**Kick-off: solenoid pilot operated directional valve, two positions, four ways**

Builders of presses and large hydraulic machines need a valve that reverses a big cylinder or motor on an electrical signal. We plan 3,000 a year as a mid-priced product: cost matters, but not ahead of reliability.

**Fits**
- Mounting face to ISO 4401 size 08, with six M12 class 12.9 bolts from above. Subplate threads are 16 mm deep.
- The customer pipes port Y to tank, and blanks X or fits a gauge.
- Supply is 100 V at 50 Hz or 110 V at 60 Hz, through a G1/2 conduit from either end.

**Must do**
- Pass 450 l/min of mineral oil, filtered to 25 microns.
- Work at 280 bar in P, A and B, and 180 bar in T.
- Reverse within 0.2 s at 280 bar, and still shift at 15 bar.
- Go to one fixed direction when the current stops. With the pump off, the machine holds its load by other means.
- Leak no more than 2.5 l/min internally at 280 bar.
- Stay energised continuously, on 30 W at most.
- Show from above that it is energised.
- Shift by hand without power, with under 50 N and the drain line unpressurised.
- Let a fitter change the coil without opening the oil circuit.

**Limits**
- 320 mm long, 130 mm wide and 245 mm above the subplate.
- 20 kg, so that one fitter can lift it.
- Indoor machine halls, with oil splash and dust.
- Ports and seals protected until installation.

**Making it**

We machine, hone, grind, assemble and test in house. Regular suppliers provide castings, forgings, bar parts, pressings, sheet metal, mouldings, rubber, springs, heat treatment, coatings, windings and electronics.

---

**What the oil asks for**

I design P, A, B and the spool's end chambers for 315 bar, and the tank side for 206 bar. That leaves margin over 280 and 180. At 450 l/min the passages need several hundred square millimetres, so the main spool is 35 mm in diameter with 20 mm necks. The ring of oil round a neck is π/4 × (35² − 20²) = 648 mm².

The spool travels 24 mm. Its displacement is 9.6 cm² × 2.4 cm = 23 cm³, which the pilot must deliver for each reversal.

**Five galleries and a tank arch**

The bore crosses five cored galleries in the order T, A, P, B, T. They are 13 mm wide at 25 mm pitch, which leaves 12 mm of iron between them. At one end of the stroke P feeds B and A drains; at the other P feeds A and B drains.

The outer galleries share one T port, so they must be joined. A hole through the spool could do it, but 330 mm² needs a 20.5 mm hole, larger than the whole neck. A 26 mm neck round such a hole would cut the ring of oil by a third, to 431 mm². I core an arch over the bore instead. Its legs are 26 × 13 mm, about 330 mm² after rounding, and carry 450 l/min at 23 m/s.

**Where the pilot goes**

A pilot beside the main bore would cover a row of mounting bolts, which need a hexagon key from above. A pilot bore in the main casting would save a joint, but a fault in either bore would scrap both. I put a separate pilot on top, on an ISO 4401-03 face, so that it can be replaced alone. The stack is then 219.5 mm high.

The pilot's screws are M5 × 50. At 8 N m each gives about 8/(0.2 × 0.005) = 8 kN, or 32 kN together. Three port seals at 315 bar push with 3 × 127 mm² × 31.5 = 12 kN.

**No springs in the main stage**

A main return spring would reset the valve with the pump stopped. It would also oppose every shift the other way, when only 15 bar may be available. The brief lets the machine hold its load with the pump off, so I leave it out. Pilot oil moves the spool both ways and holds it: 961 mm² × 1.5 MPa = 1.4 kN at 15 bar. A spring in the pilot sets the fixed direction when current stops.

**Slowing the spool down**

The 5 mm feed drilling has almost fifteen times the area of a 1.3 mm orifice. Without a restriction the spool would strike its covers far harder. A 1.3 mm orifice plug passes 0.7 × 1.33 mm² × 269 m/s = 250 cm³/s at 315 bar. The spool then lands at 250/9.6 = 26 cm/s. At 280 bar the crossing takes 23/236 = 0.10 s.

**Iron, steel and a fit in microns**

The body is GJL-300 iron, sand cast on a core, because no cutter can make these galleries and arch. Casting asks for draft, fillets and 3 mm of stock on the mounting, pilot and cover faces. The end covers and pilot body are also iron castings.

Both spools are 42CrMo4, turned, hardened to 52 HRC and ground. Bores of 35 and 12 mm are honed. Spools are 0.02 mm smaller, with 0.003 mm either way on each part, so radial play is 7 to 13 microns. Fine grooves even out the pressure round the lands.

Each cover bears π/4 × 51² × 31.5 = 64 kN, or 16 kN a screw. An M10 class 12.9 screw at 60 N m gives about 60/(0.2 × 0.010) = 30 kN.

The bolt seats are 61 mm above the mounting face, so M12 × 75 bolts enter the subplate by 14 mm.

**A magnet that runs in oil**

A dry magnet needs a moving seal on its push rod. I let the armature run in drain oil inside a welded tube, so the only moving seal is on the hand plunger. The tube is 23 mm outside and has a non-magnetic sleeve round the working gap. At 206 bar the sleeve's full wall bears 20.6 × (11.5² + 9.05²)/(11.5² − 9.05²) = 88 MPa. At the step, bored to 19.2 mm, it is 115 MPa, against a yield of about 205 MPa for 304 steel.

A rectifier and DC coil would avoid AC hum, but add electronics beside a hot coil. An AC coil also draws most current while its gap is open, when pull is scarce. I choose AC, with a copper shading ring to hold the armature through each current zero. The winding has 1,400 turns of 0.355 mm wire. At 0.46 A it carries 0.46/0.099 = 4.6 A/mm².

The pilot spring gives about 14 N at rest and 24 N when shifted. I estimate a mean pull of 25 N with the gap open and 115 N seated, still to be tested.

**Wiring that unplugs with the coil**

The coil slides over the tube and is held by one nut. Two pins enter sockets in the terminal box, sunk 4 mm behind its face. The box has a G1/2 entry at each end, one closed by a plug. A lamp on the board lights a pipe in the clear lid. The board also carries a fuse and a varistor.

Box, lid, bobbin, nut, plug and shipping cover are injection moulded; 3,000 a year with shapes this involved justifies the tools. Gaskets are die cut. The wound bobbin, yoke, flux washers and pins are cast together in epoxy.

**Bought parts**

I buy screws, washers, rivets, O-rings, spring pins, ball expanders for the drillings, the orifice plug, contact sockets and earth post. All are catalogue items.

**Order of assembly**

1. Fit plugs, orifice, pins and identity plate to the washed body, then the main spool and covers.
2. Load the core tube with plunger, armature and push pin, and weld it.
3. Build the pilot and screw it to the body.
4. Fit sockets and board in the box, then mount the box and earth post.
5. Slide on the coil, tighten its nut and close the lid.
6. Fit the conduit plug, port rings and shipping cover.

**Check against the brief**

- Mounting face and bolts: met; 14 mm of thread in 16 mm.
- X and Y: met; the pilot drains to Y, and X only joins its feed, so it can be blanked or take a gauge.
- Size: met; 282 of 320 mm long over the cover screws, 117 of 130 mm wide over the rivet heads, 219.5 of 245 mm high.
- Mass: met at the specified 16.7 kg, of 20 kg.
- 450 l/min: to be tested for pressure loss, and for spools sticking in oil filtered to 25 microns.
- 280 and 180 bar: designed for 315 and 206; to be proved by pressure test.
- Reversal in 0.2 s: to be tested; the main spool takes 0.10 s, and the magnet and pilot add to it.
- Shifting at 15 bar: to be tested; the orifice makes the crossing about 0.42 s.
- Fixed direction without current: not shown, and possible only while pilot pressure lasts. In the pilot's mid-stroke 19 N of spring less 15 N of flow force leaves 4 N for friction. The return must be worked out over the whole stroke and tested; if it fails, the pilot's spring or spool must change.
- Leakage: to be tested; estimated at 0.4 to 1.9 l/min at 315 bar.
- Supply, continuous duty and 30 W: to be tested; designed to hold at 23 W.
- Hand shift: to be tested; it needs a rod, and 24 N for the spring plus flow force and seal friction.
- Coil change, indicator and conduit from either end: met; the welded tube keeps the oil in, the lamp shows through the lid, and each end has a G1/2 entry.
- Splash and dust: to be tested; static seals and gaskets close the joints.
- Protection in transit: met by the shipping cover.
- Price: not costed.

Some points stay open. With pilot pressure gone, nothing holds the main spool. In mid-stroke A and B open to tank, so a hanging load can move briefly. The buyer must say whether the machine holds it then too; if not, the spool needs lands that shut A and B. Drain pressure adds 4.7 N per bar to the hand force. Bolting down may close the main bore by about 4 microns, which reduces the spool's play; sliding must be tried in a bolted-down body, and the bore honed larger if the spool binds. The magnet's margin is thinnest in mid-stroke, where I estimate a pull of 40 N against 19 N of spring and up to 15 N of flow force. I have to ask the buyer for the lowest supply voltage, measure the pull there, and change the winding if it is too weak.

design.py (build123d, millimetres) builds the pieces and their assembly, and ends with product, the parts list, where each made piece names the folder of its shop programs. Its other words: bodies: what moves as one, the first standing still; joins: how the copies of a body hold; joints: a tree, each at 0 in the pose drawn; after: joints that move first; holds_by: the pair that keeps a setting, or hand, or load; stops: copies that meet at the end of a range; followers: pushed along until they touch; springs: their two ends; order: each copy with the way it comes from, and how far; show: about six seconds of the product at work; part_of: the larger machine; in_place: wound, tied or threaded where it sits; yearly: how many are made in a year; spec: the ratings, loads, sizes and flows of such a product; harnesses: wires and cables with their ends, holds and runs, cut to length; tolerances: datums, sizes and fits that matter, by piece. Part 1 of 2:

FILE: design.py
"""Solenoid pilot operated directional valve: ISO 4401 size 08, two positions, internal pilot, external drain.

The pilot is spring offset; the main stage of this type has no springs, and needs pilot pressure to move and stay.
"""
from math import acos, degrees, radians, tan

from build123d import *


UP, DOWN, BACK, FRONT = (0, 0, 1), (0, 0, -1), (0, 1, 0), (0, -1, 0)
STANDING = (Align.CENTER, Align.CENTER, Align.MIN)
ENDS = (-1, 1)
OUTWARD = {-1: Rot(90, 0, 0), 1: Rot(-90, 0, 180)}  # z points out of that end, and y up
DRAFT, MOULD_DRAFT = 1, 0.5
LEAN = tan(radians(DRAFT))
M3, M4, M5, M6, M10 = (3, 0.5), (4, 0.7), (5, 0.8), (6, 1), (10, 1.5)
RUN_OUT, CHAMFER = 3, 0.5


def size_08(x, y):
    return y - 46.05, x - 77


def size_03(x, y):
    return y - 15.5, x - 21.5


# Mounting face, ISO 4401-08
BOLTS = [size_08(x, 0) for x in (0, 53.2, 130.2)] + [size_08(x, 92.1) for x in (0, 77, 130.2)]
PORTS = {"T": size_08(29.4, 17.5), "A": size_08(53.2, 74.6), "P": size_08(77, 17.5), "B": size_08(100.8, 74.6)}
XY_PORTS = [size_08(17.5, 73), size_08(112.7, 19)]
PINS = [size_08(94.5, -4.8), size_08(29.4, 92.1)]
BOLT_D, BOLT_SEAT_D, BOLT_SEAT_Z = 13.5, 20, 61  # M12 x 75 bolts enter the subplate by 14
PORT_D, PORT_DEPTH = 25, 14
PORT_RECESS_D, XY_RECESS_D, RECESS_DEPTH = 33.5, 25.5, 2.7
PIN_D, PIN_L, PIN_DEPTH = 6, 16, 10.5

# Pilot face, ISO 4401-03 (NG6)
PILOT_SCREWS = [size_03(0, 0), size_03(40.5, -0.75), size_03(40.5, 31.75), size_03(0, 31)]
PILOT_PORTS = {"T": size_03(21.5, 5.1), "A": size_03(12.7, 15.5), "P": size_03(21.5, 25.9), "B": size_03(30.2, 15.5)}
PILOT_PIN = size_03(33, 31.75)
PAD_PORT_D, PAD_SPOT, PAD_THREAD, PAD_PIN_D, PAD_PIN_DEPTH = 7, 2, 10, 4, 5
PILOT_PORT_D, PILOT_PORT_DEPTH, PILOT_RECESS_D, PILOT_RECESS_DEPTH = 6, 13, 12.7, 1.35
PILOT_PIN_D, PILOT_PIN_L, PILOT_PIN_DEPTH = 3, 10, 7

# O-rings, bore and cord: NBR of 90 Shore A, and FKM of 75 at the hot coil
PORT_RING, XY_RING = (26.57, 3.53), (18.64, 3.53)  # AS568-215, -210
COVER_RING, PILOT_RING = (44.04, 3.53), (9.25, 1.78)  # AS568-224, -012
NOSE_RING, PLUNGER_RING, COIL_RING, NUT_RING = (16, 2.5), (6, 1), (30, 2), (23, 2.5)

# Body; its origin is on the mounting face, under the middle of the bore
FOOT_W, FOOT_L, FOOT_H, FOOT_Y, FOOT_R = 113, 153.5, 62, -11.9, 11
TOES, TOE_ROOT_R = [(77, 16), (-72, 20)], 12  # centre and radius of the lobes under the covers
BODY_END, BODY_W, AXIS_Z, NECK_Z, LEDGE_Z = 89, 70, 59, 24, 22.5
PAD_Z, PAD_W, PAD_END, SHOULDER_Z, EAVES_Z, PAD_ROOT_Z = 128, 50, 74, 97, 112, 122
BAND_Y, BAND_L, BAND_ARC = -50, 26, [(51, AXIS_Z), (47.5, 82), (30, 111)]
BOSSES = [(-54, 13, 49, 121), (-39.5, -48, 12, 121), (44.5, -53, 17, 115), (45, -23, 13, 114),
          (45, 20, 14, 112)]  # outer x, y, length, top
RIDGE_X, RIDGE_Y, RIDGE_Z = (-30.5, 33.5), (-11, 73), 126
STOCK = 3  # on the faces that are machined

# Bore and cored galleries
BORE_D, SPOOL_PLAY, MOUTH_D, MOUTH_DEPTH = 35, 0.02, 43, 7
SPOOL_LIMIT = 0.003  # each way, on both spools and their honed bores: 7 to 13 microns of radial play
GALLERY_D, GALLERY_W, GALLERY_PITCH, CORE_R = 46, 13, 25, 4.5
GALLERIES = [n * GALLERY_PITCH for n in range(-2, 3)]  # T, A, P, B, T
ARCH_X, ARCH_Z, ARCH_R, LEG_D, LEG_Z = (-16, 10), (91, 106), 3, 21, 4
# Height, offset, length and width of a leg; each keeps to its port's side, so that solid iron backs the webs
LEG_SECTIONS = [(30, 23, 23, 19), (44, 17, 30, 12.6), (62, 7, 30, 12.6)]
RISER_W, RISER_FOOT, RISER_HEAD = 10, (16, 65), (24, 98)

# Pilot drillings: gallery P feeds the pilot through an orifice plug, and the pilot drains to Y.
# X joins the feed after that plug and is blanked; for an external pilot a solid plug takes the orifice's place.
SHIFT_LINE_Z, DRAIN_LINE_X, DRAIN_LINE_Z = 116, -24, 103.5
PLUG_D, PLUG_L, PLUG_BALL_D = 6, 6.5, 5  # ball expanders, set against a step in the drilling
PLUG_POCKET_W, PLUG_POCKET_R, PLUG_POCKET_FLARE = 14.5, 2, 15
X_HOLE, Y_HOLE, LINK_D = (29.5, -57), (-29, 35.5), 5
LINE_D, X_LINK_D, X_JOINT_Z, Y_JOINT_Y, SHIFT_JOINT_Y = 5.2, 4, 68, 39, 58
FEED_ANGLE, FEED_DEPTH, FEED_MOUTH_D, FEED_MOUTH, FEED_THREAD = 24, 32, 6.2, 11, 19
ORIFICE_D, ORIFICE_L, ORIFICE_KEY = 1.3, 6, 3  # passes 15 l/min at 315 bar: a shift takes 0.1 s

# Identity plate
PLATE_L, PLATE_W, PLATE_T, PLATE_Y, PLATE_Z = 88, 28, 0.8, -1.5, 20  # thick enough to be tumbled
RIVET_D, RIVET_L, RIVET_DEPTH, RIVETS = 2.5, 6, 7, [(-37, 0), (37, 0)]
PLATE_SEAT = Plane((-FOOT_W / 2 - PLATE_Z * LEAN, PLATE_Y, PLATE_Z), x_dir=FRONT, z_dir=(-1, 0, -LEAN))

# End cover; its origin is on the joint face and the spool's axis
COVER_SEAT, COVER_CORNER, COVER_CROWN, COVER_DOME_R, COVER_NOTCH_R = 42, 43, 49.5, 170, 12
COVER_PARTING, COVER_SEAT_D, COVER_PAD, COVER_PAD_ANGLE, COVER_BLEND_R, COVER_EDGE_R = 40, 16.5, (17, 8), 10, 2, 1.5
COVER_SCREWS = [(x * 24.5, y * 24.5) for x in ENDS for y in ENDS]
COVER_HOLE_D, COVER_THREAD = 11, 21
COVER_RUN_OUT = 1.5  # pitches; a short core hole keeps clear of the cored leg to port T
POCKET_D, POCKET_DEPTH, COVER_RECESS_D = 38, 34, 51

# Main spool
STROKE, NECK_D, NECK_R, STUB_D, STUB_R, CENTRE_DEPTH, LEAD_IN = 24, 20, 3, 24, 2, 4, 2
NECKS, LAND_END = [(-15.5, 15.5), (30, 63)], 85  # from the middle; in mid-stroke P is shut and A and B are open to T
SPOOL_END = BODY_END + POCKET_DEPTH - STROKE / 2
GROOVES, GROOVE_W, GROOVE_DEPTH = [19, 23, 27, 66, 70, 74, 78, 82], 1.1, 0.5
MAIN_SPOOL = (BORE_D - SPOOL_PLAY, NECKS, LAND_END, NECK_D, NECK_R, STUB_D, STUB_R, SPOOL_END, CENTRE_DEPTH,
              GROOVES, GROOVE_W, GROOVE_DEPTH, LEAD_IN)

# Pilot body; its origin is in the middle of its port face
PILOT_W, PILOT_END, PILOT_H, PILOT_AXIS, PILOT_STOCK = 46, 37, 48, 24.5, 2
PILOT_BORE, PILOT_GALLERY_D, PILOT_GALLERY_W, PILOT_PITCH = 12, 18, 5, 9
EDGE_D, EDGE_W, BRIDGE_R, BRIDGE_W = 14, 7, 15.5, 10
EDGES = [n * PILOT_PITCH for n in (-2, 0, 2)]  # the control edges of T, P and T are recessed
CHAMBER_D, CHAMBER_DEPTH, CHAMBER_THREAD, GLAND_D, GLAND_DEPTH, GLAND_LEAD = 17, 14, 12, 20, 3.3, 1
PILOT_HOLE_D, PILOT_SINK_D, PILOT_SINK, BOX_THREAD, EARTH_AT, EARTH_THREAD = 5.5, 9.5, 6, 7, (0, -27), 8.5

# Pilot spool, washers and spring
PILOT_STROKE, PILOT_NECK_D, PILOT_NECK_R, PILOT_STUB_D, PILOT_STUB_R, PILOT_CENTRE_DEPTH = 3, 7.5, 1, 6, 0.5, 2
PILOT_NECKS, PILOT_LAND_END, PILOT_SPOOL_END, PILOT_LEAD_IN = [(3.8, 14.2)], 24.5, 29.5, 0.8
PILOT_GROOVES, PILOT_GROOVE_W, PILOT_GROOVE_DEPTH = [2.9, 15.1], 0.5, 0.3  # in the middle of each sealing overlap
VENT_AT, VENT_R = 18, 4.5
PILOT_SPOOL = (PILOT_BORE - SPOOL_PLAY, PILOT_NECKS, PILOT_LAND_END, PILOT_NECK_D, PILOT_NECK_R, PILOT_STUB_D, PILOT_STUB_R,
               PILOT_SPOOL_END, PILOT_CENTRE_DEPTH, PILOT_GROOVES, PILOT_GROOVE_W, PILOT_GROOVE_DEPTH, PILOT_LEAD_IN)
WASHER_D, WASHER_BORE, WASHER_T, WASHER_HOLE_D, WASHER_HOLE_R, WASHER_HOLES = 16, 6.7, 0.8, 2, 5.7, 8
SPRING_D, SPRING_WIRE, SPRING_COILS, SPRING_FREE, SPRING_L = 9.5, 1.1, 8, 25.5, 21  # 14 N at rest, 24 N shifted

# End plug and solenoid; lengths run outward from the pilot body's end face
NOSE_D, NOSE_PITCH, NOSE_BORE, NOSE_L = 18, 1, 10.5, CHAMBER_DEPTH - PILOT_STROKE - WASHER_T
FLANGE_D, FLANGE_T, END_PLUG_AF, END_PLUG_L = 25, 3, 22, 13
END_PLUG_NOSE = NOSE_L - 0.8  # the armature seats before the washer meets the plug
END_PLUG_CHAMFER = [(FLANGE_D, END_PLUG_L - 1), (END_PLUG_AF - 0.5, END_PLUG_L)]
SPRING_FLOOR = WASHER_T + SPRING_L - CHAMBER_DEPTH
TUBE_D, TUBE_BORE, TUBE_FLOOR, TUBE_END = 23, 18, 56, 73
POLE_FACE, POLE_BORE, POLE_POCKET, POLE_FLATS, POLE_FLATS_AT = 28, 4.8, 6, 19, (8, 18)
SLEEVE_AT, SLEEVE_BORE, SPIGOT_D, SPIGOT_L, SLIP = (24, 36), 18.1, 19.2, 1.5, 0.05
NUT_THREAD, NUT_PITCH, RELIEF_D, RELIEF_AT = 20, 1.5, 17.7, (61, 64)
COIL_LEAD_IN = [(TUBE_D, RELIEF_AT[0] - 2), (NUT_THREAD - 0.5, RELIEF_AT[0])]
ARMATURE_D, ARMATURE_L = 17.8, 23  # plated with 0.05 of non-magnetic nickel
SLIT_W, SLIT_R = 0.8, 3.5  # four slits pass the oil and break the eddy currents
SHADING_D, SHADING_W, SHADING_DEPTH, SHADING_BORE, SHADING_H = 15, 1.5, 2, 12.2, 1.8
PUSH_PIN_D, PUSH_PIN_GRIP, KNURL_TIGHT = 4, 6, 0.02
PLUNGER_BORE, PLUNGER_HEAD_D, PLUNGER_GROOVE_AT, PLUNGER_GROOVE_W = 7.7, 12, 63, 1.3
ARMATURE_AT = POLE_FACE + PILOT_STROKE
PLUNGER_AT = ARMATURE_AT + ARMATURE_L
PUSH_PIN_AT = PILOT_SPOOL_END + PILOT_STROKE / 2 - PILOT_END
PUSH_PIN_L = ARMATURE_AT + PUSH_PIN_GRIP - PUSH_PIN_AT

# Terminal box; its origin is in the middle of its underside
GASKET_T, GASKET_GAP, GASKET_WEB, GASKET_INSET = 2, 1.3, 3, 0.3  # closed-cell foam; pads on box and lid keep the gap
BOX_H, BOX_WALL, BOX_R, BOX_CORNER_R = 37, 2.6, 1.2, 4
BOX_FLOOR_R = 1.1
BOX_STEPS = [(22.5, 14.5), (11, 26), (15.3, PILOT_END)]  # half width and end of the middle, the waist and the head
BOX_FOOT_H, BOX_FOOT_R, BOX_SCREWS, BOX_HOLE_D, BOX_PAD_D = 8.5, 2.5, [(-19, -31), (19, 31)], 3.4, 6.8
BOX_WASHER_T, LOCK_WASHER_T, EARTH_WASHER_T, EARTH_LOCK_T = 0.5, 0.8, 0.8, 0.9
ENTRY_Z, ENTRY_AF, ENTRY_END, ENTRY_BORE = 27, 26.5, 53, 15
ENTRY_D, ENTRY_PITCH, ENTRY_DEPTH = 20.96, 1.814, 14.5  # G1/2
PANEL_W, PANEL_H, PANEL_RIM = 19.5, 11, 2
SHROUD_L = 6  # on the coil's side the frame stands out: it keeps the coil from turning and covers its pins
LID_T, NAMEPLATE_T, LID_INSET, LID_HOLE_D = 1.2, 0.3, 0.3, 3.2
LID_SCREWS = [(x * 12, y * 31) for x in ENDS for y in ENDS]
LID_PADS, LID_PAD, RIB_T, RIB_H, RIB_R = (26.2, 63), (3.6, 9.5), 1.3, 5, 0.6
LONG_RIBS, CROSS_RIBS = (12, 64), (18, 35.5)  # spacing and length
LAMP_AT, LAMP_D = (15, 0.5), 4
LIGHT_PIPE_D, LIGHT_PIPE_L = 3, 18
KEY_Y, KEY_T = -19, 2.2  # a rib in the box and a notch in the lid, which goes on one way only
EARTH_POST_AF, EARTH_POST_L, EARTH_POST_THREAD, EARTH_POST_NECK = 7, 30, 8, 1.05
TAPPING_HOLE_D, TAPPING_DEPTH, EARTH_WELL_D = 2.3, 9, 11
POST_HOLLOWS, POST_HOLLOW, POST_TIPS = (24, 63.8), (3.6, 7.8), (24, 68.8)
BOARD_W, BOARD_L, BOARD_T, BOARD_Z, BOARD_SCREWS = 37, 22, 1.6, 11, [(-14, 6.5), (14, -6.5)]
LEAD_HOLES, LEAD_HOLE_D = [(3.5, 8), (-3.5, 8)], 1.7
SOCKET_X, SOCKET_Z, SOCKET_D, SOCKET_L, SOCKET_TAIL, TAIL_D, SOCKET_BOSS, SOCKET_FLOOR = 4, 6, 4, 9, 5, 2, 6.4, 3
SOCKET_SINK = 4  # out of a finger's reach when the coil is off
SOCKET_BORE, SOCKET_SPRING = 2.4, (1, 6)  # the spring follows a pin that stands 0.2 off the axis
SOCKET_Y = PILOT_END - SOCKET_SINK
TAIL_Y = SOCKET_Y - SOCKET_L - SOCKET_TAIL
CONDUIT_PLUG_D, CONDUIT_PLUG_T, CONDUIT_PLUG_L, CONDUIT_PLUG_AF = 22.5, 1.5, 8, 10
CONDUIT_PLUG_HUB, CONDUIT_PLUG_BORE, CONDUIT_PLUG_WEB = 13.3, 15.7, 3

# Coil for 100 V AC, and nut
COIL_D, COIL_L, COIL_BORE, TOWER_W, TOWER_L, COIL_GROOVE_DEPTH = 46.5, 59.2, TUBE_D + 0.3, PANEL_W - 0.2, 14, 1.55
NUT_GLAND_D, NUT_GLAND_LEAD, NUT_GLAND_ANGLE, NUT_GLAND_R, PIN_GASKET = 27, 1.4, 20, 0.3, (17, 8.5)
YOKE_D, YOKE_WALL, YOKE_AT, YOKE_L, YOKE_ARC, FLUX_T, FLUX_SLIT = 42.4, 2, 4, 52, 315, 3, 2
YOKE_BORE, BOBBIN_AT, BOBBIN_L = YOKE_D - 2 * YOKE_WALL, YOKE_AT + FLUX_T, YOKE_L - 2 * FLUX_T
NUT_GLAND_AT = YOKE_AT + YOKE_L
VOLTS, HERTZ, AMPS, WATTS = 100, 50, 0.46, 23  # when holding; open it pulls 25 N, 48 N at each crest, and seated 115 N
TURNS, WIRE_D, BARREL_D, WINDING_D = 1400, 0.355, 25.7, 37.6  # 14 layers of 0.41 over the enamel, and 0.2 of tape
CHEEK_D, FRONT_CHEEK, REAR_CHEEK, CHEEK_DRAFT, CHEEK_R = YOKE_BORE - 0.2, 2, 0.85, 0.25, 0.6
GATE_FLAT = 0.5  # on one side of the cheeks: it keeps the gate's vestige off the yoke
PIN_BLOCK_W, PIN_BLOCK_Y, LEAD_SLOT, LEAD_OUT_D = 14.4, (19.4, 25), 1.2, 0.5
CONTACT_D, CONTACT_FOOT, CONTACT_TIGHT, CONTACT_GRIP, CONTACT_BEND, CONTACT_LEAD = 2, 21, 0.02, 6, 3, 0.3
CONTACT_Y, CONTACT_OUT = PILOT_H - PILOT_AXIS + GASKET_GAP + SOCKET_Z, SOCKET_SINK + CONTACT_GRIP
NUT_D, NUT_L, NUT_FLANGE_D, NUT_FLANGE_T, NUT_RECESS, NUT_RIBS = 27, 15, 34, 3, 2, 12

# Shipping cover
TRAY_H, TRAY_LIP, TRAY_WALL, TRAY_PLAY = 6, 2, 1.4, 0.6
TRAY_SLEEVE_L, TRAY_GRIP = 4, 0.25


def shoulder(z):
    """How far from the body's middle the floor of a plug's pocket lies."""
    return round(BODY_END - (BODY_END - PAD_END) * (z + 6 - SHOULDER_Z) / (PAD_Z - SHOULDER_Z))


PLUGS = {end: [(0, end * shoulder(SHIFT_LINE_Z), SHIFT_LINE_Z)] for end in ENDS}
PLUGS[-1].append((DRAIN_LINE_X, -shoulder(DRAIN_LINE_Z), DRAIN_LINE_Z))
FEED = Plane(Pos(*PILOT_PORTS["P"], PAD_Z) * Rot(0, 180 - FEED_ANGLE, 0))  # z points down the drilling
# From, to and diameter: the lines behind the plugs and X, and the slanted links to the end chambers, X and Y
LINES = [(PLUGS[-1][0], (*PILOT_PORTS["A"], SHIFT_LINE_Z), LINE_D), (PLUGS[1][0], (*PILOT_PORTS["B"], SHIFT_LINE_Z), LINE_D),
         (PLUGS[-1][1], (DRAIN_LINE_X, Y_JOINT_Y + LINK_D, DRAIN_LINE_Z), LINE_D),
         ((*X_HOLE, RECESS_DEPTH), (*X_HOLE, X_JOINT_Z + X_LINK_D), LINK_D)]
LINKS = [*[((0, end * (BODY_END - MOUTH_DEPTH), AXIS_Z + MOUTH_D / 2), (0, end * SHIFT_JOINT_Y, SHIFT_LINE_Z), LINK_D)
           for end in ENDS],
         ((*PILOT_PORTS["P"], PAD_Z), (*X_HOLE, X_JOINT_Z), X_LINK_D),
         ((*Y_HOLE, RECESS_DEPTH), (DRAIN_LINE_X, Y_JOINT_Y, DRAIN_LINE_Z), LINK_D),
         ((*PILOT_PORTS["T"], PAD_Z), (DRAIN_LINE_X, 0, DRAIN_LINE_Z), LINK_D)]
LINK_LEAD = 4  # a slanted drill cuts from this far before its axis meets the face


def at(places, z):
    return [(x, y, z) for x, y in places]


def bore(places, way, d, depth):
    """Cuts a round hole at each place of the part being built."""
    with Locations(*[Plane(place, z_dir=way) for place in places]):
        Cylinder(d / 2, depth, align=STANDING, mode=Mode.SUBTRACT)


def tapped(places, way, size, depth, run_out=RUN_OUT):
    """A blind thread of size (diameter, pitch), with its core hole run_out pitches deeper."""
    d, pitch = size
    bore(places, way, d, depth)
    bore(places, way, d - pitch, depth + run_out * pitch)


def block(x, y, z, mode=Mode.ADD):
    """A box between two values on each axis."""
    with Locations((sum(x) / 2, sum(y) / 2, sum(z) / 2)):
        Box(abs(x[1] - x[0]), abs(y[1] - y[0]), abs(z[1] - z[0]), mode=mode)


def circles(piece, d):
    return piece.edges().filter_by(GeomType.CIRCLE).filter_by(lambda edge: abs(2 * edge.radius - d) < 0.01)


def mirrored(half):
    return half + [(-u, v) for u, v in reversed(half)]


def turned(*outline):
    """A solid of revolution about z, from (diameter, z) corners."""
    with BuildPart() as piece:
        with BuildSketch(Plane.XZ):
            Polygon(*[(d / 2, z) for d, z in outline], align=None)
        revolve(axis=Axis.Z)
    return piece.part


def ring(inner, outer, start, end):
    return turned((inner, start), (outer, start), (outer, end), (inner, end))


def drafted(outline, start, end, angle):
    """An outline on the level start, drawn to the level end and narrowing on the way."""
    with BuildPart() as piece:
        with BuildSketch(Plane.XY.offset(start)):
            add(outline)
        extrude(amount=end - start)
        sides = piece.faces().filter_by(Plane.XY, reverse=True)
        draft(sides, Plane((0, 0, start), z_dir=UP if end > start else DOWN), angle)
    return piece.part


def foot_outline(grow=0):
    with BuildSketch() as foot:
        with Locations((0, FOOT_Y)):
            RectangleRounded(FOOT_W + 2 * grow, FOOT_L + 2 * grow, FOOT_R + grow)
        for y, radius in TOES:
            with Locations((0, y / 2)):
                SlotCenterToCenter(abs(y), 2 * (radius + grow), rotation=90)
        roots = [v for v in foot.vertices() if abs(v.X) < 25 and abs(abs(v.Y - FOOT_Y) - FOOT_L / 2 - grow) < 0.01]
        fillet(roots, TOE_ROOT_R - grow)
    return foot.sketch


def rounded_boss(x, y, base, top):
    with BuildSketch() as plan:
        with Locations((sum(x) / 2, sum(y) / 2)):
            RectangleRounded(abs(x[1] - x[0]), y[1] - y[0], 3)
    with BuildPart() as boss:
        add(drafted(plan.sketch, base, top, DRAFT))
        fillet(boss.edges().group_by(Axis.Z)[-1], 2)
    return boss.part


def plug_pocket():
    """A U in the shoulder, open toward the cope, gives the drill a square start."""
    with BuildSketch() as floor:
        with Locations((0, PLUG_POCKET_W / 2)):
            SlotCenterToCenter(PLUG_POCKET_W, PLUG_POCKET_W, rotation=90)
    with BuildPart() as pocket:
        add(drafted(floor.sketch, 0, PLUG_POCKET_W, -PLUG_POCKET_FLARE))
        fillet(pocket.edges().group_by(Axis.Z)[0], PLUG_POCKET_R)
    return Rot(-DRAFT, 0, 0) * pocket.part


def body_casting():
    """The outside of the body as cast, parted on the spool's axis."""
    half, top, end = BODY_W / 2, PAD_Z + STOCK, BODY_END + STOCK
    slope = (BODY_END - PAD_END) / (PAD_Z - SHOULDER_Z)
    with BuildPart() as barrel:
        with BuildSketch(Plane.XZ) as section:
            Polygon(*mirrored([(half - (AXIS_Z - NECK_Z) * LEAN, NECK_Z), (half, AXIS_Z),
                               (half - (EAVES_Z - AXIS_Z) * LEAN, EAVES_Z), (PAD_W / 2 + 1, PAD_ROOT_Z),
                               (PAD_W / 2, top)]), align=None)
            fillet([v for v in section.vertices() if round(v.Y) in (NECK_Z, EAVES_Z, PAD_ROOT_Z)], 4)
        extrude(amount=end + 2, both=True)
        with BuildSketch(Plane.YZ):
            Polygon(*mirrored([(end, LEDGE_Z), (end + 1, AXIS_Z), (end, SHOULDER_Z - STOCK / slope),
                               (PAD_END - STOCK * slope, top)]), align=None)
        extrude(amount=BODY_W, both=True, mode=Mode.INTERSECT)
    with BuildPart() as band:  # swells round the near tank gallery
        with BuildSketch(Plane.XZ.offset(-BAND_Y)):
            with BuildLine():
                right = ThreePointArc(*BAND_ARC)
                left = ThreePointArc(*[(-x, z) for x, z in BAND_ARC])
                Line(right @ 0, left @ 0)
                Line(right @ 1, left @ 1)
            make_face()
        extrude(amount=BAND_L / 2, both=True)
        draft(band.faces().filter_by(Axis.Y), Plane.XY.offset(AXIS_Z), DRAFT)
        fillet(band.edges().filter_by(GeomType.LINE, reverse=True), 3)
    parting, foot = Plane.XY.offset(AXIS_Z), foot_outline(AXIS_Z * LEAN)
    with BuildPart() as deck:
        add(drafted(foot, AXIS_Z, FOOT_H, DRAFT))
        fillet(deck.edges().group_by(Axis.Z)[-1], 1.2)
    bosses = [rounded_boss((0, x), (y - length / 2, y + length / 2), AXIS_Z, height) for x, y, length, height in BOSSES]
    pockets = [Pos(place) * OUTWARD[end] * plug_pocket() for end in ENDS for place in PLUGS[end]]
    with BuildPart() as casting:
        add(barrel.part.split(parting, Keep.TOP))
        for lump in [band.part, *bosses]:
            add(lump)
            fillet([e for e in casting.edges(Select.NEW) if e.center().Z > FOOT_H], 2.5)
        add(deck.part)
        fillet([e for e in casting.edges(Select.NEW) if abs(e.center().Z - FOOT_H) < 0.01 and abs(e.center().X) > half - 1], 2)
        add(rounded_boss(RIDGE_X, RIDGE_Y, SHOULDER_Z, RIDGE_Z))
        add([barrel.part.split(parting, Keep.BOTTOM), drafted(foot, AXIS_Z, -STOCK, DRAFT)])
        add(pockets, mode=Mode.SUBTRACT)
    return casting.part


def arch_outline(span, width, inner, outer, radius):
    with BuildSketch() as arch:
        RectangleRounded(2 * span + width, 2 * outer, radius + width)
        RectangleRounded(2 * span - width, 2 * inner, radius, mode=Mode.SUBTRACT)
        split(bisect_by=Plane.ZX)
    return arch.sketch


def leg_outline(length=LEG_D, width=LEG_D):
    with BuildSketch() as leg:
        RectangleRounded(length, width, width / 2 - 0.5)
    return leg.sketch


def body_core():
    """Five galleries, their legs to the ports, the tank arch and the riser that feeds the pilot"""
    with BuildPart() as core:
        with BuildSketch(Plane.YZ.offset(ARCH_X[0])):
            with Locations((0, AXIS_Z)):
                add(arch_outline(GALLERIES[-1], GALLERY_W, ARCH_Z[0] - AXIS_Z, ARCH_Z[1] - AXIS_Z, 8))
        extrude(amount=ARCH_X[1] - ARCH_X[0])
        fillet([e for e in core.edges().filter_by(Plane.YZ) if e.center().Z > AXIS_Z + 1], ARCH_R)
        for y, name in zip(GALLERIES, "TAPBT"):
            with BuildPart() as gallery:
                with BuildSketch(Plane.XZ.offset(-y)) as outline:
                    with Locations((0, AXIS_Z)):
                        Circle(GALLERY_D / 2)
                    if name == "P":
                        SlotCenterPoint((Vector(RISER_FOOT) + Vector(RISER_HEAD)) / 2, RISER_HEAD, RISER_W)
                        fillet([v for v in outline.vertices() if 1 < v.Y - AXIS_Z < GALLERY_D / 2], RISER_W / 2)
                extrude(amount=GALLERY_W / 2, both=True)
                fillet(gallery.edges().filter_by(Plane.XZ), CORE_R)
        for port, y in zip(PORTS.values(), GALLERIES):
            with BuildSketch(Pos(*port, LEG_Z)):
                add(leg_outline())
            for z, x, length, width in LEG_SECTIONS:
                with BuildSketch(Pos(x if port[0] > 0 else -x, y, z)):
                    add(leg_outline(length, width))
            loft(ruled=True)
    return core.part


def pilot_drillings():
    for holes, lead in ((LINES, 0), (LINKS, LINK_LEAD)):
        for start, stop, d in holes:
            run = Vector(stop) - Vector(start)
            yield Vector(start) - run.normalized() * lead, run.normalized(), d, run.length + lead


def make_body():
    with BuildPart() as body:
        add(body_casting())
        block((-FOOT_W, FOOT_W), (-FOOT_L, FOOT_L), (0, PAD_Z), Mode.INTERSECT)
        add(body_core(), mode=Mode.SUBTRACT)
        bore([(0, -FOOT_L, AXIS_Z)], BACK, BORE_D, 2 * FOOT_L)
        for end in ENDS:
            face, inward = end * BODY_END, (0, -end, 0)
            block((-FOOT_W, FOOT_W), (face, 2 * face), (LEDGE_Z, PAD_Z), Mode.SUBTRACT)
            bore([(0, face, AXIS_Z)], inward, MOUTH_D, MOUTH_DEPTH)
            tapped([(x, face, AXIS_Z + z) for x, z in COVER_SCREWS], inward, M10, COVER_THREAD, COVER_RUN_OUT)
            bore([(x, y + end, z) for x, y, z in PLUGS[end]], inward, PLUG_D, PLUG_L + 1)
        bore(at(BOLTS, 0), UP, BOLT_D, FOOT_H)
        bore(at(BOLTS, BOLT_SEAT_Z), UP, BOLT_SEAT_D, FOOT_H)
        bore(at(PORTS.values(), 0), UP, PORT_D, PORT_DEPTH)
        bore(at(PORTS.values(), 0), UP, PORT_RECESS_D, RECESS_DEPTH)
        bore(at(XY_PORTS, 0), UP, XY_RECESS_D, RECESS_DEPTH)
        bore(at(PINS, 0), UP, PIN_D, PIN_DEPTH)
        tapped(at(PILOT_SCREWS, PAD_Z), DOWN, M5, PAD_THREAD)
        bore(at([PILOT_PIN], PAD_Z), DOWN, PAD_PIN_D, PAD_PIN_DEPTH)
        for name, port in PILOT_PORTS.items():
            bore(at([port], PAD_Z), DOWN, PAD_PORT_D, PAD_SPOT + (PAD_Z - SHIFT_LINE_Z if name in "AB" else 0))
        for d, depth in ((FEED_MOUTH_D, FEED_MOUTH), (M6[0], FEED_THREAD), (LINK_D, FEED_DEPTH)):
            bore([FEED.origin], FEED.z_dir, d, depth)
        for start, way, d, depth in pilot_drillings():
            bore([start], way, d, depth)
        bore([PLATE_SEAT.from_local_coords(p) for p in RIVETS], -PLATE_SEAT.z_dir, RIVET_D, RIVET_DEPTH)
    return body.part


def cover_casting():
    with BuildSketch() as plan:
        with Locations((0, (NECK_Z + SHOULDER_Z) / 2 - AXIS_Z)):
            RectangleRounded(BODY_W - 0.5, SHOULDER_Z - NECK_Z + 0.5, 4)
    with BuildSketch() as corner:
        RectangleRounded(4 * COVER_NOTCH_R, 4 * COVER_NOTCH_R, COVER_NOTCH_R)
    with BuildPart() as notch:
        add(drafted(corner.sketch, COVER_CORNER, COVER_CROWN, -30))
        fillet(notch.edges().group_by(Axis.Z)[0], COVER_BLEND_R)
    with BuildPart() as casting:
        add(drafted(plan.sketch, COVER_PARTING, COVER_CROWN + 1, DRAFT))
        with Locations((0, 0, COVER_CROWN - COVER_DOME_R)):
            Sphere(COVER_DOME_R, rotation=(90, 0, 0), mode=Mode.INTERSECT)
        with Locations(*[(x + COVER_NOTCH_R * x / abs(x), y + COVER_NOTCH_R * y / abs(y)) for x, y in COVER_SCREWS]):
            add(notch.part, mode=Mode.SUBTRACT)
        dome = casting.faces().filter_by(GeomType.SPHERE).edges()
        fillet([e for e in casting.edges(Select.NEW) if e in dome], COVER_BLEND_R)
        sides = casting.faces().filter_by(lambda face: abs(face.normal_at().Z) < 2 * LEAN)
        fillet([e for e in sides.edges() if e.bounding_box().min.Z > COVER_PARTING + 1], COVER_EDGE_R)
        add(drafted(plan.sketch, COVER_PARTING, -STOCK, DRAFT))
        with BuildSketch(Pos(0, 0, COVER_CROWN - COVER_DOME_R) * Rot(-COVER_PAD_ANGLE, 0, 0) * Pos(0, 0, COVER_DOME_R - 1)):
            RectangleRounded(*COVER_PAD, 1.5)  # pad for the pattern number
        extrude(amount=1.5, taper=20)
    return casting.part


def make_end_cover():
    with BuildPart() as cover:
        add(cover_casting())
        split(bisect_by=Plane.XY)
        bore([(0, 0, 0)], UP, POCKET_D, POCKET_DEPTH)
        bore([(0, 0, 0)], UP, COVER_RECESS_D, RECESS_DEPTH)
        bore(at(COVER_SCREWS, 0), UP, COVER_HOLE_D, COVER_CROWN)
        bore(at(COVER_SCREWS, COVER_SEAT), UP, COVER_SEAT_D, 10)
    return cover.part


def spool(d, necks, land_end, neck_d, neck_r, stub_d, stub_r, end, centre, grooves, groove_w, groove_depth, lead_in):
    with BuildPart() as piece:
        with BuildSketch(Plane.XZ) as section:
            half = [(d / 2, land_end - lead_in), (d / 2 - lead_in / 4, land_end), (stub_d / 2, land_end),
                    (stub_d / 2, end - CHAMFER), (stub_d / 2 - CHAMFER, end), (centre * tan(radians(30)), end), (0, end - centre)]
            Polygon(*half, *[(r, -z) for r, z in reversed(half)], align=None)
            fillet([v for v in section.vertices() if abs(v.X - stub_d / 2) + abs(abs(v.Y) - land_end) < 0.01], stub_r)
            for start, stop in necks:
                with Locations(*[(d / 2, side * (start + stop) / 2) for side in ENDS]):
                    RectangleRounded(d - neck_d, stop - start, neck_r, mode=Mode.SUBTRACT)
            with Locations(*[(d / 2, side * z) for z in grooves for side in ENDS]):  # balancing grooves
                Rectangle(2 * groove_depth, groove_w, mode=Mode.SUBTRACT)
        revolve(axis=Axis.Z)
    return piece.part


def make_main_spool():
    return spool(*MAIN_SPOOL)


def make_identity_plate():
    with BuildPart() as plate:
        with BuildSketch():
            RectangleRounded(PLATE_L, PLATE_W, 1)
            with Locations(*RIVETS):
                Circle(RIVET_D / 2 + 0.2, mode=Mode.SUBTRACT)
        extrude(amount=PLATE_T)
    return plate.part


def make_shipping_cover():
    """Its floor lies on the mounting face, at z = 0, and two sleeves grip the locating pins."""
    outside = foot_outline(TRAY_PLAY + TRAY_WALL)
    with BuildPart() as tray:
        add(drafted(outside, 0, TRAY_LIP, 3))
        add(drafted(outside, 0, -TRAY_H, 3))
        add(drafted(foot_outline(TRAY_PLAY), 0, TRAY_LIP, -3), mode=Mode.SUBTRACT)
        add(drafted(foot_outline(TRAY_PLAY - 0.2), -TRAY_H, -TRAY_WALL, DRAFT), mode=Mode.SUBTRACT)
        with Locations(*at(PINS, -TRAY_SLEEVE_L)):
            Cone(PIN_D / 2 + 1.1, PIN_D / 2 + 1.2, TRAY_SLEEVE_L, align=STANDING)
        bore(at(PINS, 0), DOWN, PIN_D - TRAY_GRIP, TRAY_H)
    return tray.part


def pilot_casting():
    half, end, low, top = PILOT_W / 2, PILOT_END + PILOT_STOCK, -PILOT_STOCK, PILOT_H + PILOT_STOCK
    with BuildPart() as casting:
        with BuildSketch(Plane.XZ):
            Polygon(*mirrored([(half - 0.2, low), (half + 0.3, PILOT_AXIS), (half - 0.2, top)]), align=None)
        extrude(amount=end + 1, both=True)
        with BuildSketch(Plane.YZ):
            Polygon(*mirrored([(end, low), (end + 0.5, PILOT_AXIS), (end, top)]), align=None)
        extrude(amount=PILOT_W, both=True, mode=Mode.INTERSECT)
    return casting.part


def pilot_core():
    """Five galleries about the origin, with the tank bridge and its leg to port T"""
    width, drop = PILOT_GALLERY_W, PILOT_PORT_DEPTH - PILOT_AXIS
    with BuildPart() as core:
        with BuildSketch(Plane.YZ):
            add(arch_outline(2 * PILOT_PITCH, width, BRIDGE_R - width / 2, BRIDGE_R + width / 2, 3))
        extrude(amount=BRIDGE_W / 2, both=True)
        fillet([e for e in core.edges().filter_by(Plane.YZ) if e.center().Z > 1], 2)
        for n, name in zip(range(-2, 3), "TAPBT"):
            with BuildPart() as gallery:
                with BuildSketch(Plane.XZ.offset(-n * PILOT_PITCH)) as outline:
                    Circle(PILOT_GALLERY_D / 2)
                    if name != "T":
                        x = PILOT_PORTS[name][0]
                        SlotCenterPoint((x / 2, drop / 2), (x, drop), PILOT_PORT_D + 2)
                        fillet([v for v in outline.vertices() if -PILOT_GALLERY_D / 2 < v.Y < -1 and abs(v.X) < 10], 2)
                extrude(amount=width / 2, both=True)
                fillet(gallery.edges().filter_by(Plane.XZ), 2)
        with BuildSketch(Plane.YZ):
            with Locations((0, BRIDGE_R)):
                RectangleRounded(BRIDGE_W, width, 2)
        revolve(axis=-Axis.Y, revolution_arc=degrees(acos(drop / BRIDGE_R)) + 12)
    return core.part


def make_pilot_body():
    with BuildPart() as body:
        add(pilot_casting())
        block((-PILOT_W, PILOT_W), (-PILOT_END, PILOT_END), (0, PILOT_H), Mode.INTERSECT)
        add(pilot_core().moved(Pos(0, 0, PILOT_AXIS)), mode=Mode.SUBTRACT)
        bore([(0, -PILOT_END, PILOT_AXIS)], BACK, PILOT_BORE, 2 * PILOT_END)
        for end in ENDS:
            for d, depth in ((CHAMBER_D, CHAMBER_DEPTH), (NOSE_D, CHAMBER_THREAD), (GLAND_D, GLAND_DEPTH)):
                bore([(0, end * PILOT_END, PILOT_AXIS)], (0, -end, 0), d, depth)
            with Locations(Plane((0, end * PILOT_END, PILOT_AXIS), z_dir=(0, -end, 0))):
                Cone(GLAND_D / 2 + GLAND_LEAD * tan(radians(30)), GLAND_D / 2, GLAND_LEAD, align=STANDING, mode=Mode.SUBTRACT)
        bore([(0, y - EDGE_W / 2, PILOT_AXIS) for y in EDGES], BACK, EDGE_D, EDGE_W)
        bore(at(PILOT_PORTS.values(), 0), UP, PILOT_PORT_D, PILOT_PORT_DEPTH)
        bore(at(PILOT_PORTS.values(), 0), UP, PILOT_RECESS_D, PILOT_RECESS_DEPTH)
        bore(at([PILOT_PIN], 0), UP, PILOT_PIN_D, PILOT_PIN_DEPTH)
        bore(at(PILOT_SCREWS, 0), UP, PILOT_HOLE_D, PILOT_H)
        bore(at(PILOT_SCREWS, PILOT_H), DOWN, PILOT_SINK_D, PILOT_SINK)
        tapped(at(BOX_SCREWS, PILOT_H), DOWN, M3, BOX_THREAD)
        tapped(at([EARTH_AT], PILOT_H), DOWN, M4, EARTH_THREAD)
    return body.part


def make_pilot_spool():
    with BuildPart() as piece:
        add(spool(*PILOT_SPOOL))
        for end in ENDS:  # a flat on each outer land vents the end chamber to tank
            block((-PILOT_BORE, PILOT_BORE), (VENT_R, PILOT_BORE), (end * VENT_AT, end * PILOT_SPOOL_END), Mode.SUBTRACT)
    return piece.part


def make_stop_washer():
    with BuildPart() as washer:
        with BuildSketch():
            Circle(WASHER_D / 2)
            Circle(WASHER_BORE / 2, mode=Mode.SUBTRACT)
            with PolarLocations(WASHER_HOLE_R, WASHER_HOLES):
                Circle(WASHER_HOLE_D / 2, mode=Mode.SUBTRACT)
        extrude(amount=WASHER_T)
    return washer.part


def make_return_spring():
    return ring(SPRING_D - 2 * SPRING_WIRE, SPRING_D, 0, SPRING_L)


def nose(length):
    return [(NOSE_BORE, -length), (NOSE_D - 1.6, -length), (NOSE_D, 0.8 - length), (NOSE_D, -GLAND_DEPTH),
            (NOSE_RING[0], -GLAND_DEPTH), (NOSE_RING[0], 0), (FLANGE_D, 0)]


def make_end_plug():
    with BuildPart() as plug:
        add(turned(*nose(END_PLUG_NOSE), *END_PLUG_CHAMFER, (0, END_PLUG_L), (0, SPRING_FLOOR), (NOSE_BORE, SPRING_FLOOR)))
        with BuildSketch(Plane.XY.offset(FLANGE_T)):
            Circle(FLANGE_D)
            RegularPolygon(END_PLUG_AF / 2, 6, major_radius=False, mode=Mode.SUBTRACT)
        extrude(amount=END_PLUG_L, mode=Mode.SUBTRACT)
    return plug.part


def make_pole_piece():
    floor = POLE_POCKET - NOSE_L
    with BuildPart() as pole:
        add(turned(*nose(NOSE_L), (FLANGE_D, FLANGE_T), (TUBE_D, FLANGE_T), (TUBE_D, SLEEVE_AT[0]),
                   (SLEEVE_BORE - SLIP, SLEEVE_AT[0]), (SLEEVE_BORE - SLIP, POLE_FACE), (POLE_BORE, POLE_FACE),
                   (POLE_BORE, floor), (NOSE_BORE, floor)))
        add(ring(SHADING_D - 2 * SHADING_W, SHADING_D, POLE_FACE - SHADING_DEPTH, POLE_FACE), mode=Mode.SUBTRACT)
        for side in ENDS:  # spanner flats
            block((side * POLE_FLATS / 2, side * TUBE_D), (-TUBE_D, TUBE_D), POLE_FLATS_AT, Mode.SUBTRACT)
    return pole.part


def make_shading_ring():
    """Holds the armature in while the current passes through zero."""
    return ring(SHADING_BORE, SHADING_D + KNURL_TIGHT, 0, SHADING_H)


def make_tube_sleeve():
    """The non-magnetic middle of the core tube, round the working gap."""
    start, end = SLEEVE_AT
    return turned((SLEEVE_BORE, start), (TUBE_D, start), (TUBE_D, end), (SPIGOT_D, end), (SPIGOT_D, end - SPIGOT_L),
                  (SLEEVE_BORE, end - SPIGOT_L))


def make_guide_tube():
    seam, (neck, thread) = SLEEVE_AT[1], RELIEF_AT
    return turned((TUBE_BORE, seam - SPIGOT_L), (SPIGOT_D - SLIP, seam - SPIGOT_L), (SPIGOT_D - SLIP, seam), (TUBE_D, seam),
                  *COIL_LEAD_IN, (RELIEF_D, neck), (RELIEF_D, thread), (NUT_THREAD, thread),
                  (NUT_THREAD, TUBE_END - 1), (NUT_THREAD - 2, TUBE_END), (PLUNGER_BORE, TUBE_END),
                  (PLUNGER_BORE, TUBE_FLOOR + CHAMFER), (PLUNGER_BORE + 2 * CHAMFER, TUBE_FLOOR), (TUBE_BORE, TUBE_FLOOR))


def make_armature():
    with BuildPart() as armature:
        Cylinder(ARMATURE_D / 2, ARMATURE_L, align=STANDING)
        chamfer(armature.edges().filter_by(GeomType.CIRCLE), CHAMFER)
        bore([(0, 0, 0)], UP, PUSH_PIN_D - KNURL_TIGHT, PUSH_PIN_GRIP)
        bore([(0, 0, 0)], UP, PUSH_PIN_D - 0.2, PUSH_PIN_GRIP + 1)
        with PolarLocations(SLIT_R, 4):
            Box(ARMATURE_D, SLIT_W, ARMATURE_L, align=(Align.MIN, Align.CENTER, Align.MIN), mode=Mode.SUBTRACT)
    return armature.part


def make_push_pin():
    with BuildPart() as pin:
        Cylinder(PUSH_PIN_D / 2, PUSH_PIN_L, align=STANDING)
        chamfer(pin.edges().filter_by(GeomType.CIRCLE), CHAMFER / 2)
    return pin.part


def make_override_plunger():
    stem, start, end = PLUNGER_BORE - SLIP, PLUNGER_GROOVE_AT, PLUNGER_GROOVE_AT + PLUNGER_GROOVE_W
    return turned((0, PLUNGER_AT), (PLUNGER_HEAD_D, PLUNGER_AT), (PLUNGER_HEAD_D, TUBE_FLOOR), (stem, TUBE_FLOOR),
                  (stem, start), (PLUNGER_RING[0], start), (PLUNGER_RING[0], end), (stem, end), (stem, TUBE_END - CHAMFER),
                  (stem - 2 * CHAMFER, TUBE_END), (0, TUBE_END))


def make_bobbin():
    """A block on the front cheek carries the pins and keys the yoke's opening; two ribs key the flux washers."""
    mouth, rear, (low, top), rib = COIL_BORE + 0.45, BOBBIN_L - REAR_CHEEK, PIN_BLOCK_Y, FLUX_SLIT / 2 - 0.1
    with BuildPart() as bobbin:
        add(turned((mouth, 0), (CHEEK_D, 0), (CHEEK_D, FRONT_CHEEK), (BARREL_D, FRONT_CHEEK + CHEEK_DRAFT),
                   (BARREL_D, rear - CHEEK_DRAFT), (CHEEK_D, rear), (CHEEK_D, BOBBIN_L), (mouth, BOBBIN_L), (COIL_BORE, BOBBIN_L / 2)))
        fillet(circles(bobbin, BARREL_D), CHEEK_R)
        block((CHEEK_D / 2 - GATE_FLAT, CHEEK_D), (-CHEEK_D, CHEEK_D), (0, BOBBIN_L), Mode.SUBTRACT)
        block((-PIN_BLOCK_W / 2, PIN_BLOCK_W / 2), (BARREL_D / 2, low), (0, FRONT_CHEEK))
        with BuildSketch(Plane.XZ.offset(-low)):
            Rectangle(PIN_BLOCK_W, 2 * FRONT_CHEEK)
        extrude(amount=low - top, taper=MOULD_DRAFT)
        block((-rib, rib), (BARREL_D / 2, low), (-FRONT_CHEEK, 0))
        block((-rib, rib), (BARREL_D / 2, WINDING_D / 2), (BOBBIN_L, BOBBIN_L + FRONT_CHEEK))
        bore([(side * SOCKET_X, CONTACT_FOOT, 0) for side in ENDS], BACK, CONTACT_D - CONTACT_TIGHT, top)
        block((-LEAD_SLOT / 2, LEAD_SLOT / 2), (BARREL_D / 2 + 0.1, top), (LEAD_SLOT, 2 * FRONT_CHEEK), Mode.SUBTRACT)
    return bobbin.part


def make_winding():
    """The start of the wire comes up a slot in the cheek; each end is wrapped round its pin and soldered."""
    front, joint = FRONT_CHEEK + CHEEK_DRAFT, PIN_BLOCK_Y[1] + 2
    inside, slot, first = front + 1, front - LEAD_OUT_D, BARREL_D / 2 + LEAD_OUT_D
    leads = [[(0, first, inside), (0, first, slot), (0, joint, slot), (-SOCKET_X, joint, 0)],
             [(SOCKET_X, first, inside), (SOCKET_X, joint, inside), (SOCKET_X, joint, 0)]]
    with BuildPart() as winding:
        add(ring(BARREL_D, WINDING_D, front, BOBBIN_L - REAR_CHEEK - CHEEK_DRAFT))
        fillet(circles(winding, BARREL_D), CHEEK_R)
        for corners in leads:
            with BuildLine():
                lead = FilletPolyline(*corners, radius=LEAD_OUT_D)
            with BuildSketch(Plane(lead @ 0, z_dir=lead % 0)):
                Circle(LEAD_OUT_D / 2)
            sweep()
        with Locations(*[Plane(corners[-1], z_dir=BACK) for corners in leads]):
            Cylinder(CONTACT_D / 2 + LEAD_OUT_D, 3 * LEAD_OUT_D)
        bore([(side * SOCKET_X, CONTACT_FOOT, 0) for side in ENDS], BACK, CONTACT_D, joint)
    return winding.part


def make_yoke(wall=YOKE_WALL):
    """Yoke and flux washers are open at the top, so that they form no shorted turn."""
    with BuildPart() as yoke:
        with BuildSketch(Plane.XZ.rotated((0, 0, 270 - YOKE_ARC / 2))):
            with Locations((YOKE_D / 2, 0)):
                Rectangle(wall, YOKE_L, align=(Align.MAX, Align.MIN))
        revolve(axis=Axis.Z, revolution_arc=YOKE_ARC)
    return yoke.part


def make_flux_washer():
    """A stack of laminations; the yoke springs over its rim."""
    with BuildPart() as washer:
        add(ring(COIL_BORE, YOKE_BORE + SLIP, 0, FLUX_T))
        block((-FLUX_SLIT / 2, FLUX_SLIT / 2), (0, YOKE_D), (0, FLUX_T), Mode.SUBTRACT)
    return washer.part


def make_coil_pin():
    with BuildPart() as pin:
        with BuildLine(Plane.YZ):
            FilletPolyline((CONTACT_FOOT, BOBBIN_AT), (CONTACT_Y, BOBBIN_AT), (CONTACT_Y, -CONTACT_OUT), radius=CONTACT_BEND)
        with BuildSketch(Plane((0, CONTACT_FOOT, BOBBIN_AT), z_dir=BACK)):
            Circle(CONTACT_D / 2)
        sweep()
        chamfer(pin.edges().group_by(Axis.Z)[0], CONTACT_LEAD)
    return pin.part

def make_coil_case():
    """The film of resin inside the yoke is left out"""
    pin, yoke, wound = make_coil_pin(), make_yoke(2 * YOKE_WALL), [make_bobbin(), make_winding()]
    mouth, throat = NUT_GLAND_D + 2 * NUT_GLAND_LEAD * tan(radians(NUT_GLAND_ANGLE)), COIL_L - NUT_GLAND_LEAD
    with BuildPart() as case:
        with BuildSketch() as face:
            Circle(COIL_D / 2)
            Rectangle(TOWER_W, CONTACT_Y + 4.5, align=(Align.CENTER, Align.MIN))
            fillet(face.vertices().group_by(Axis.Y)[-1], 3)
        extrude(amount=TOWER_L)
        Cylinder(COIL_D / 2, COIL_L, align=STANDING)
        fillet(case.edges().group_by(Axis.Z)[-1], 2)
        block((-TOWER_W, TOWER_W), (CONTACT_Y - SOCKET_Z, COIL_D), (0, GASKET_GAP), Mode.SUBTRACT)
        for d, start, depth in ((COIL_BORE, 0, COIL_L), (FLANGE_D + 0.6, 0, YOKE_AT), (WINDING_D, BOBBIN_AT, BOBBIN_L),
                                (NUT_GLAND_D, NUT_GLAND_AT, COIL_L)):
            bore([(0, 0, start)], UP, d, depth)
        with Locations((0, 0, throat)):  # lead-in for the nut's O-ring, ISO 3601-2
            Cone(NUT_GLAND_D / 2, mouth / 2, NUT_GLAND_LEAD, align=STANDING, mode=Mode.SUBTRACT)
        fillet([*circles(case, mouth), circles(case, NUT_GLAND_D).sort_by(Axis.Z)[-1]], NUT_GLAND_R)
        add(ring(COIL_RING[0] - 0.7, COIL_RING[0] + 4.7, 0, COIL_GROOVE_DEPTH), mode=Mode.SUBTRACT)
        with Locations((0, 0, YOKE_AT)):
            add(yoke, mode=Mode.SUBTRACT)
        bore([(0, 0, YOKE_AT), (0, 0, BOBBIN_AT + BOBBIN_L)], UP, YOKE_BORE + SLIP, FLUX_T)
        with Locations((0, 0, BOBBIN_AT)):
            add(wound, mode=Mode.SUBTRACT)
        with GridLocations(2 * SOCKET_X, 0, 2, 1):
            add(pin, mode=Mode.SUBTRACT)
    return case.part


def make_pin_gasket():
    with BuildPart() as gasket:
        with BuildSketch():
            RectangleRounded(*PIN_GASKET, 2.5)
            with GridLocations(2 * SOCKET_X, 0, 2, 1):
                Circle(CONTACT_D / 2, mode=Mode.SUBTRACT)
        extrude(amount=GASKET_T)
    return gasket.part


def make_coil_nut():
    with BuildPart() as nut:
        add(turned((NUT_THREAD, NUT_RECESS), (TUBE_D + 0.4, NUT_RECESS), (TUBE_D + 0.5, 0), (NUT_FLANGE_D, 0),
                   (NUT_FLANGE_D, NUT_FLANGE_T), (NUT_D, NUT_FLANGE_T), (NUT_D - 0.5, NUT_L), (NUT_THREAD, NUT_L)))
        with PolarLocations(NUT_D / 2 - 0.3, NUT_RIBS):
            Cone(1.5, 1.2, NUT_L - 1, align=STANDING)
    return nut.part


def box_outline(inset=0, ears=True):
    (middle, a), (waist, b), (head, end) = [(x - inset, y) for x, y in BOX_STEPS]
    quarter = [(middle, a - inset), (waist, a - inset)]
    quarter += [(waist, b + inset), (head, b + inset), (head, end - inset)] if ears else [(waist, end - inset)]
    with BuildSketch() as outline:
        Polygon(*mirrored([(x, -y) for x, y in reversed(quarter)] + quarter), align=None)
        for (x, y), radius in zip(quarter, (BOX_CORNER_R - inset, BOX_R + inset, BOX_R)):
            fillet([v for v in outline.vertices() if abs(abs(v.X) - x) + abs(abs(v.Y) - y) < 0.01], radius)
    return outline.sketch


def box_feet():
    with BuildSketch() as feet:
        with GridLocations(0, BOX_STEPS[1][1] + PILOT_END, 1, 2):
            RectangleRounded(PILOT_W - 0.4, PILOT_END - BOX_STEPS[1][1], BOX_FOOT_R)
    return feet.sketch


def box_room():
    with BuildPart() as room:
        add(drafted(box_outline(BOX_WALL, ears=False), BOX_WALL, BOX_H, -MOULD_DRAFT))
        fillet(room.edges().group_by(Axis.Z)[0], BOX_FLOOR_R)
    return room.part


def box_hollows():
    """The corner posts and the two blind feet are cored from below"""
    with BuildPart() as hollows:
        with BuildSketch():
            with GridLocations(*POST_HOLLOWS, 2, 2):
                RectangleRounded(*POST_HOLLOW, 1.4)
        extrude(amount=BOX_H - TAPPING_DEPTH - 1.5, taper=MOULD_DRAFT)
        with Locations((0, 0, ENTRY_Z - 1)), GridLocations(*POST_TIPS, 2, 2):
            Cone(1.1, 0.9, 9, align=STANDING)
        with Locations(*[(-x, y, -GASKET_GAP) for x, y in BOX_SCREWS]):
            Cone(2.3, 2.1, GASKET_GAP + BOX_FOOT_H - 2, align=STANDING)
    return hollows.part


def socket_holes():
    """Their floors bear the push of the coil's pins"""
    mouth, end = -SOCKET_SINK, SOCKET_L + SOCKET_FLOOR
    hole = turned((0, mouth), (SOCKET_D + 0.2, mouth), (SOCKET_D - 0.1, 0), (SOCKET_D - 0.1, SOCKET_L), (TAIL_D + 0.4, SOCKET_L),
                  (TAIL_D + 0.4, end), (0, end))
    with BuildPart() as holes:
        with Locations(*[Plane((side * SOCKET_X, SOCKET_Y, SOCKET_Z), z_dir=FRONT) for side in ENDS]):
            add(hole)
    return holes.part


def box_entry():
    """The hexagon boss of the near conduit entry, and the frame under it that takes a coil's plug."""
    with BuildPart() as entry:
        with BuildSketch(Plane.XZ.offset(PILOT_END - 1)):
            with Locations((0, ENTRY_Z)):
                hexagon = RegularPolygon(ENTRY_AF / 2, 6, major_radius=False)
            fillet(hexagon.vertices(), 2)
        extrude(amount=ENTRY_END - PILOT_END + 1, taper=MOULD_DRAFT)
        with BuildSketch(Plane.XZ.offset(PILOT_END - 1)):
            Rectangle(PANEL_W + 2 * PANEL_RIM, ENTRY_Z, align=(Align.CENTER, Align.MIN))
            RectangleRounded(PANEL_W, 2 * PANEL_H, 3, mode=Mode.SUBTRACT)
        extrude(amount=1.8)
        block((-PILOT_W, PILOT_W), (-PILOT_END, 0), (BOX_H, 2 * BOX_H), Mode.SUBTRACT)
    return entry.part
